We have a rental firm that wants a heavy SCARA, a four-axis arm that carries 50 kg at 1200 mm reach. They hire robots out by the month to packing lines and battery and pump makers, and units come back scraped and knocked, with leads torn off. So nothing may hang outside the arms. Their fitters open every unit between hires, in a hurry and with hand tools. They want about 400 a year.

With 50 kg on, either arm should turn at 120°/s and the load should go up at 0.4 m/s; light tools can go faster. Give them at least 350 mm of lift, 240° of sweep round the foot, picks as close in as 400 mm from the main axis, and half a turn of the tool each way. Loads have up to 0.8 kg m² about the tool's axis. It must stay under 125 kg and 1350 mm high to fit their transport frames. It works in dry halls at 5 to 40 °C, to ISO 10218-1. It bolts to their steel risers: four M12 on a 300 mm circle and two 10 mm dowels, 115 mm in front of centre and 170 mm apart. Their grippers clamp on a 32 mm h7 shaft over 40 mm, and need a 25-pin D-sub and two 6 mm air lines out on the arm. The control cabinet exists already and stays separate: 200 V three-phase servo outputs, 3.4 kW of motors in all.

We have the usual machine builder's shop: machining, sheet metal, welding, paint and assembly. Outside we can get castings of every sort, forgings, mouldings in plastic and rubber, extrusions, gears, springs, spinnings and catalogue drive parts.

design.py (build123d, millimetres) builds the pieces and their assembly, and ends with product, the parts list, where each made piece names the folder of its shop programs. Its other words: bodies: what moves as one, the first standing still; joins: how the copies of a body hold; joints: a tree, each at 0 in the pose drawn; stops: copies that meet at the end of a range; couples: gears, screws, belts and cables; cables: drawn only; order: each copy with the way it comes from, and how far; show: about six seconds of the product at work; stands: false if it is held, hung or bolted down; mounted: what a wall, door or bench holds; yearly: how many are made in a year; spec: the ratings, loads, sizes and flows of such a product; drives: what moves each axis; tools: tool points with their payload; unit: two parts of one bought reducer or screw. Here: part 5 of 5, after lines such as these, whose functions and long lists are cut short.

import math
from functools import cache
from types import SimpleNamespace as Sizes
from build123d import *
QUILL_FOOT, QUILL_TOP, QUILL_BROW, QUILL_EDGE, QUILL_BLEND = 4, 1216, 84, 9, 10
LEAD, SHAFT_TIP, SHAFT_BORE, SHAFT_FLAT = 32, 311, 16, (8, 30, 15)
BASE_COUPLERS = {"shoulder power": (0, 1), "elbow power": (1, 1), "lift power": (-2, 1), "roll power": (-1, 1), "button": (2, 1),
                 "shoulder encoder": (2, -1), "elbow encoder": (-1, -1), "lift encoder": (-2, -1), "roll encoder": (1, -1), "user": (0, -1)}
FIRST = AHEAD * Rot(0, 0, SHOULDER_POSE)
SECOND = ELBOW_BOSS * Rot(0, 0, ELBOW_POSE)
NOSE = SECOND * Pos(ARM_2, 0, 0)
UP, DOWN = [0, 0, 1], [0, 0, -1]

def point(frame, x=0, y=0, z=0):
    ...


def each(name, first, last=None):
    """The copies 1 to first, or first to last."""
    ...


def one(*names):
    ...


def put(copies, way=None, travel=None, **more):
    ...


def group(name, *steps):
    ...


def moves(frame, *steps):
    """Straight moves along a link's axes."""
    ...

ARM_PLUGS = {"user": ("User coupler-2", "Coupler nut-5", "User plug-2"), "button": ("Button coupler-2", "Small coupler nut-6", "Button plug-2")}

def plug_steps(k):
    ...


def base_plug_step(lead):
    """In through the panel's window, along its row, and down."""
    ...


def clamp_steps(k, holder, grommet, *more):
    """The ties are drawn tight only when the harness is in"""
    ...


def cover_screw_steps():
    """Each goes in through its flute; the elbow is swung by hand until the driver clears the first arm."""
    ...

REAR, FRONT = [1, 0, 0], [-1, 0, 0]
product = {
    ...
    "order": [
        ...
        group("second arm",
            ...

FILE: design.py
              put([socket for socket, _, _ in ARM_PLUGS.values()], path=moves(SECOND, (0, 0, -15), (0, 45, 0), (0, 0, 100))), put([nut for _, nut, _ in ARM_PLUGS.values()], UP, 80)),
        put("@second arm", UP, 100), put(each("Elbow carrier washer", 8), DOWN, 130), put(each("Elbow carrier screw", 8) + ["Grease plug-5"], DOWN, 160),
        # The harness is drawn along the beam and out of the lid's opening, takes the beam's clamp there, and is fed up through the elbow and plugged in.
        clamp_steps(3, "Beam bracket-1", "Elbow grommet-1"), put("@clamp 3", path=moves(FIRST, (0, 0, -1), (75, 0, 0), (0, 0, -110))), put(each("Bracket screw", 5, 6), DOWN, 120),
        *plug_steps(2), *plug_steps(3), *plug_steps(4), put([plug for _, _, plug in ARM_PLUGS.values()], UP, 80),
        group("cover", put("Arm cover-1"), put(each("Cover insert", 12), DOWN, 15), put(each("Small insert", 6), UP, 60)),
        put("@cover", UP, 560), *cover_screw_steps(), put("Quill cover-1", UP, 440), put(each("Quill cover screw", 6), UP, 490),
        group("rear panel", put("Rear panel-1"), put(one("Power inlet", "Signal inlet", "Earth stud") + each("Air fitting", 2), REAR, 25),
              put(one("Power inlet nut", "Signal inlet nut", "Toothed washer") + each("Air fitting nut", 2), FRONT, 25), put("Earth nut-1", FRONT, 25), put("Earth lug-1", FRONT, 25), put("Earth nut-2", FRONT, 25),
              put("User socket-1", FRONT, 25), put(each("Jack post", 2), REAR, 25)),
        group("battery", put("Battery cover-1"), put(each("Standoff", 4), REAR, 12), put("Battery board-1", FRONT, 20), put("Battery-1", FRONT, 20), put(each("Board screw", 4), FRONT, 30)),
        *[base_plug_step(lead) for lead in sorted(BASE_COUPLERS, key=BASE_COUPLERS.get)], put("@rear panel", REAR, 40), put("@battery", REAR, 40), put(each("Panel screw", 6), REAR, 25),
        put("Elbow lid-1", DOWN, 20), put(each("Lid screw", 4), DOWN, 35), put("Shoulder cap-1", UP, 20), put(each("Cap screw", 5), UP, 40),
    ],
    "show": [
        {"move": {"lift": -280}, "seconds": 0.8}, {"move": {"lift": -20}, "seconds": 0.7}, {"move": {"shoulder": 150, "elbow": -160, "roll": 190}, "seconds": 1.8},
        {"move": {"lift": -280}, "seconds": 0.7}, {"move": {"lift": 0}, "seconds": 0.7}, {"move": {"shoulder": 0, "elbow": 0, "roll": 0}, "seconds": 1.8},
    ],
    "stands": False,
    "mounted": ["Pedestal-1"],
    "spec": {"grams": 108000, "size": [None, None, QUILL_TOP], "volts": 200, "watts": 3400, "mates": [["Pedestal-1", "PCD 300"]], "loads": [{"on": "Quill shaft-1", "newtons": 490, "way": DOWN, "at": point(NOSE, z=SHAFT_TIP)}]},
}
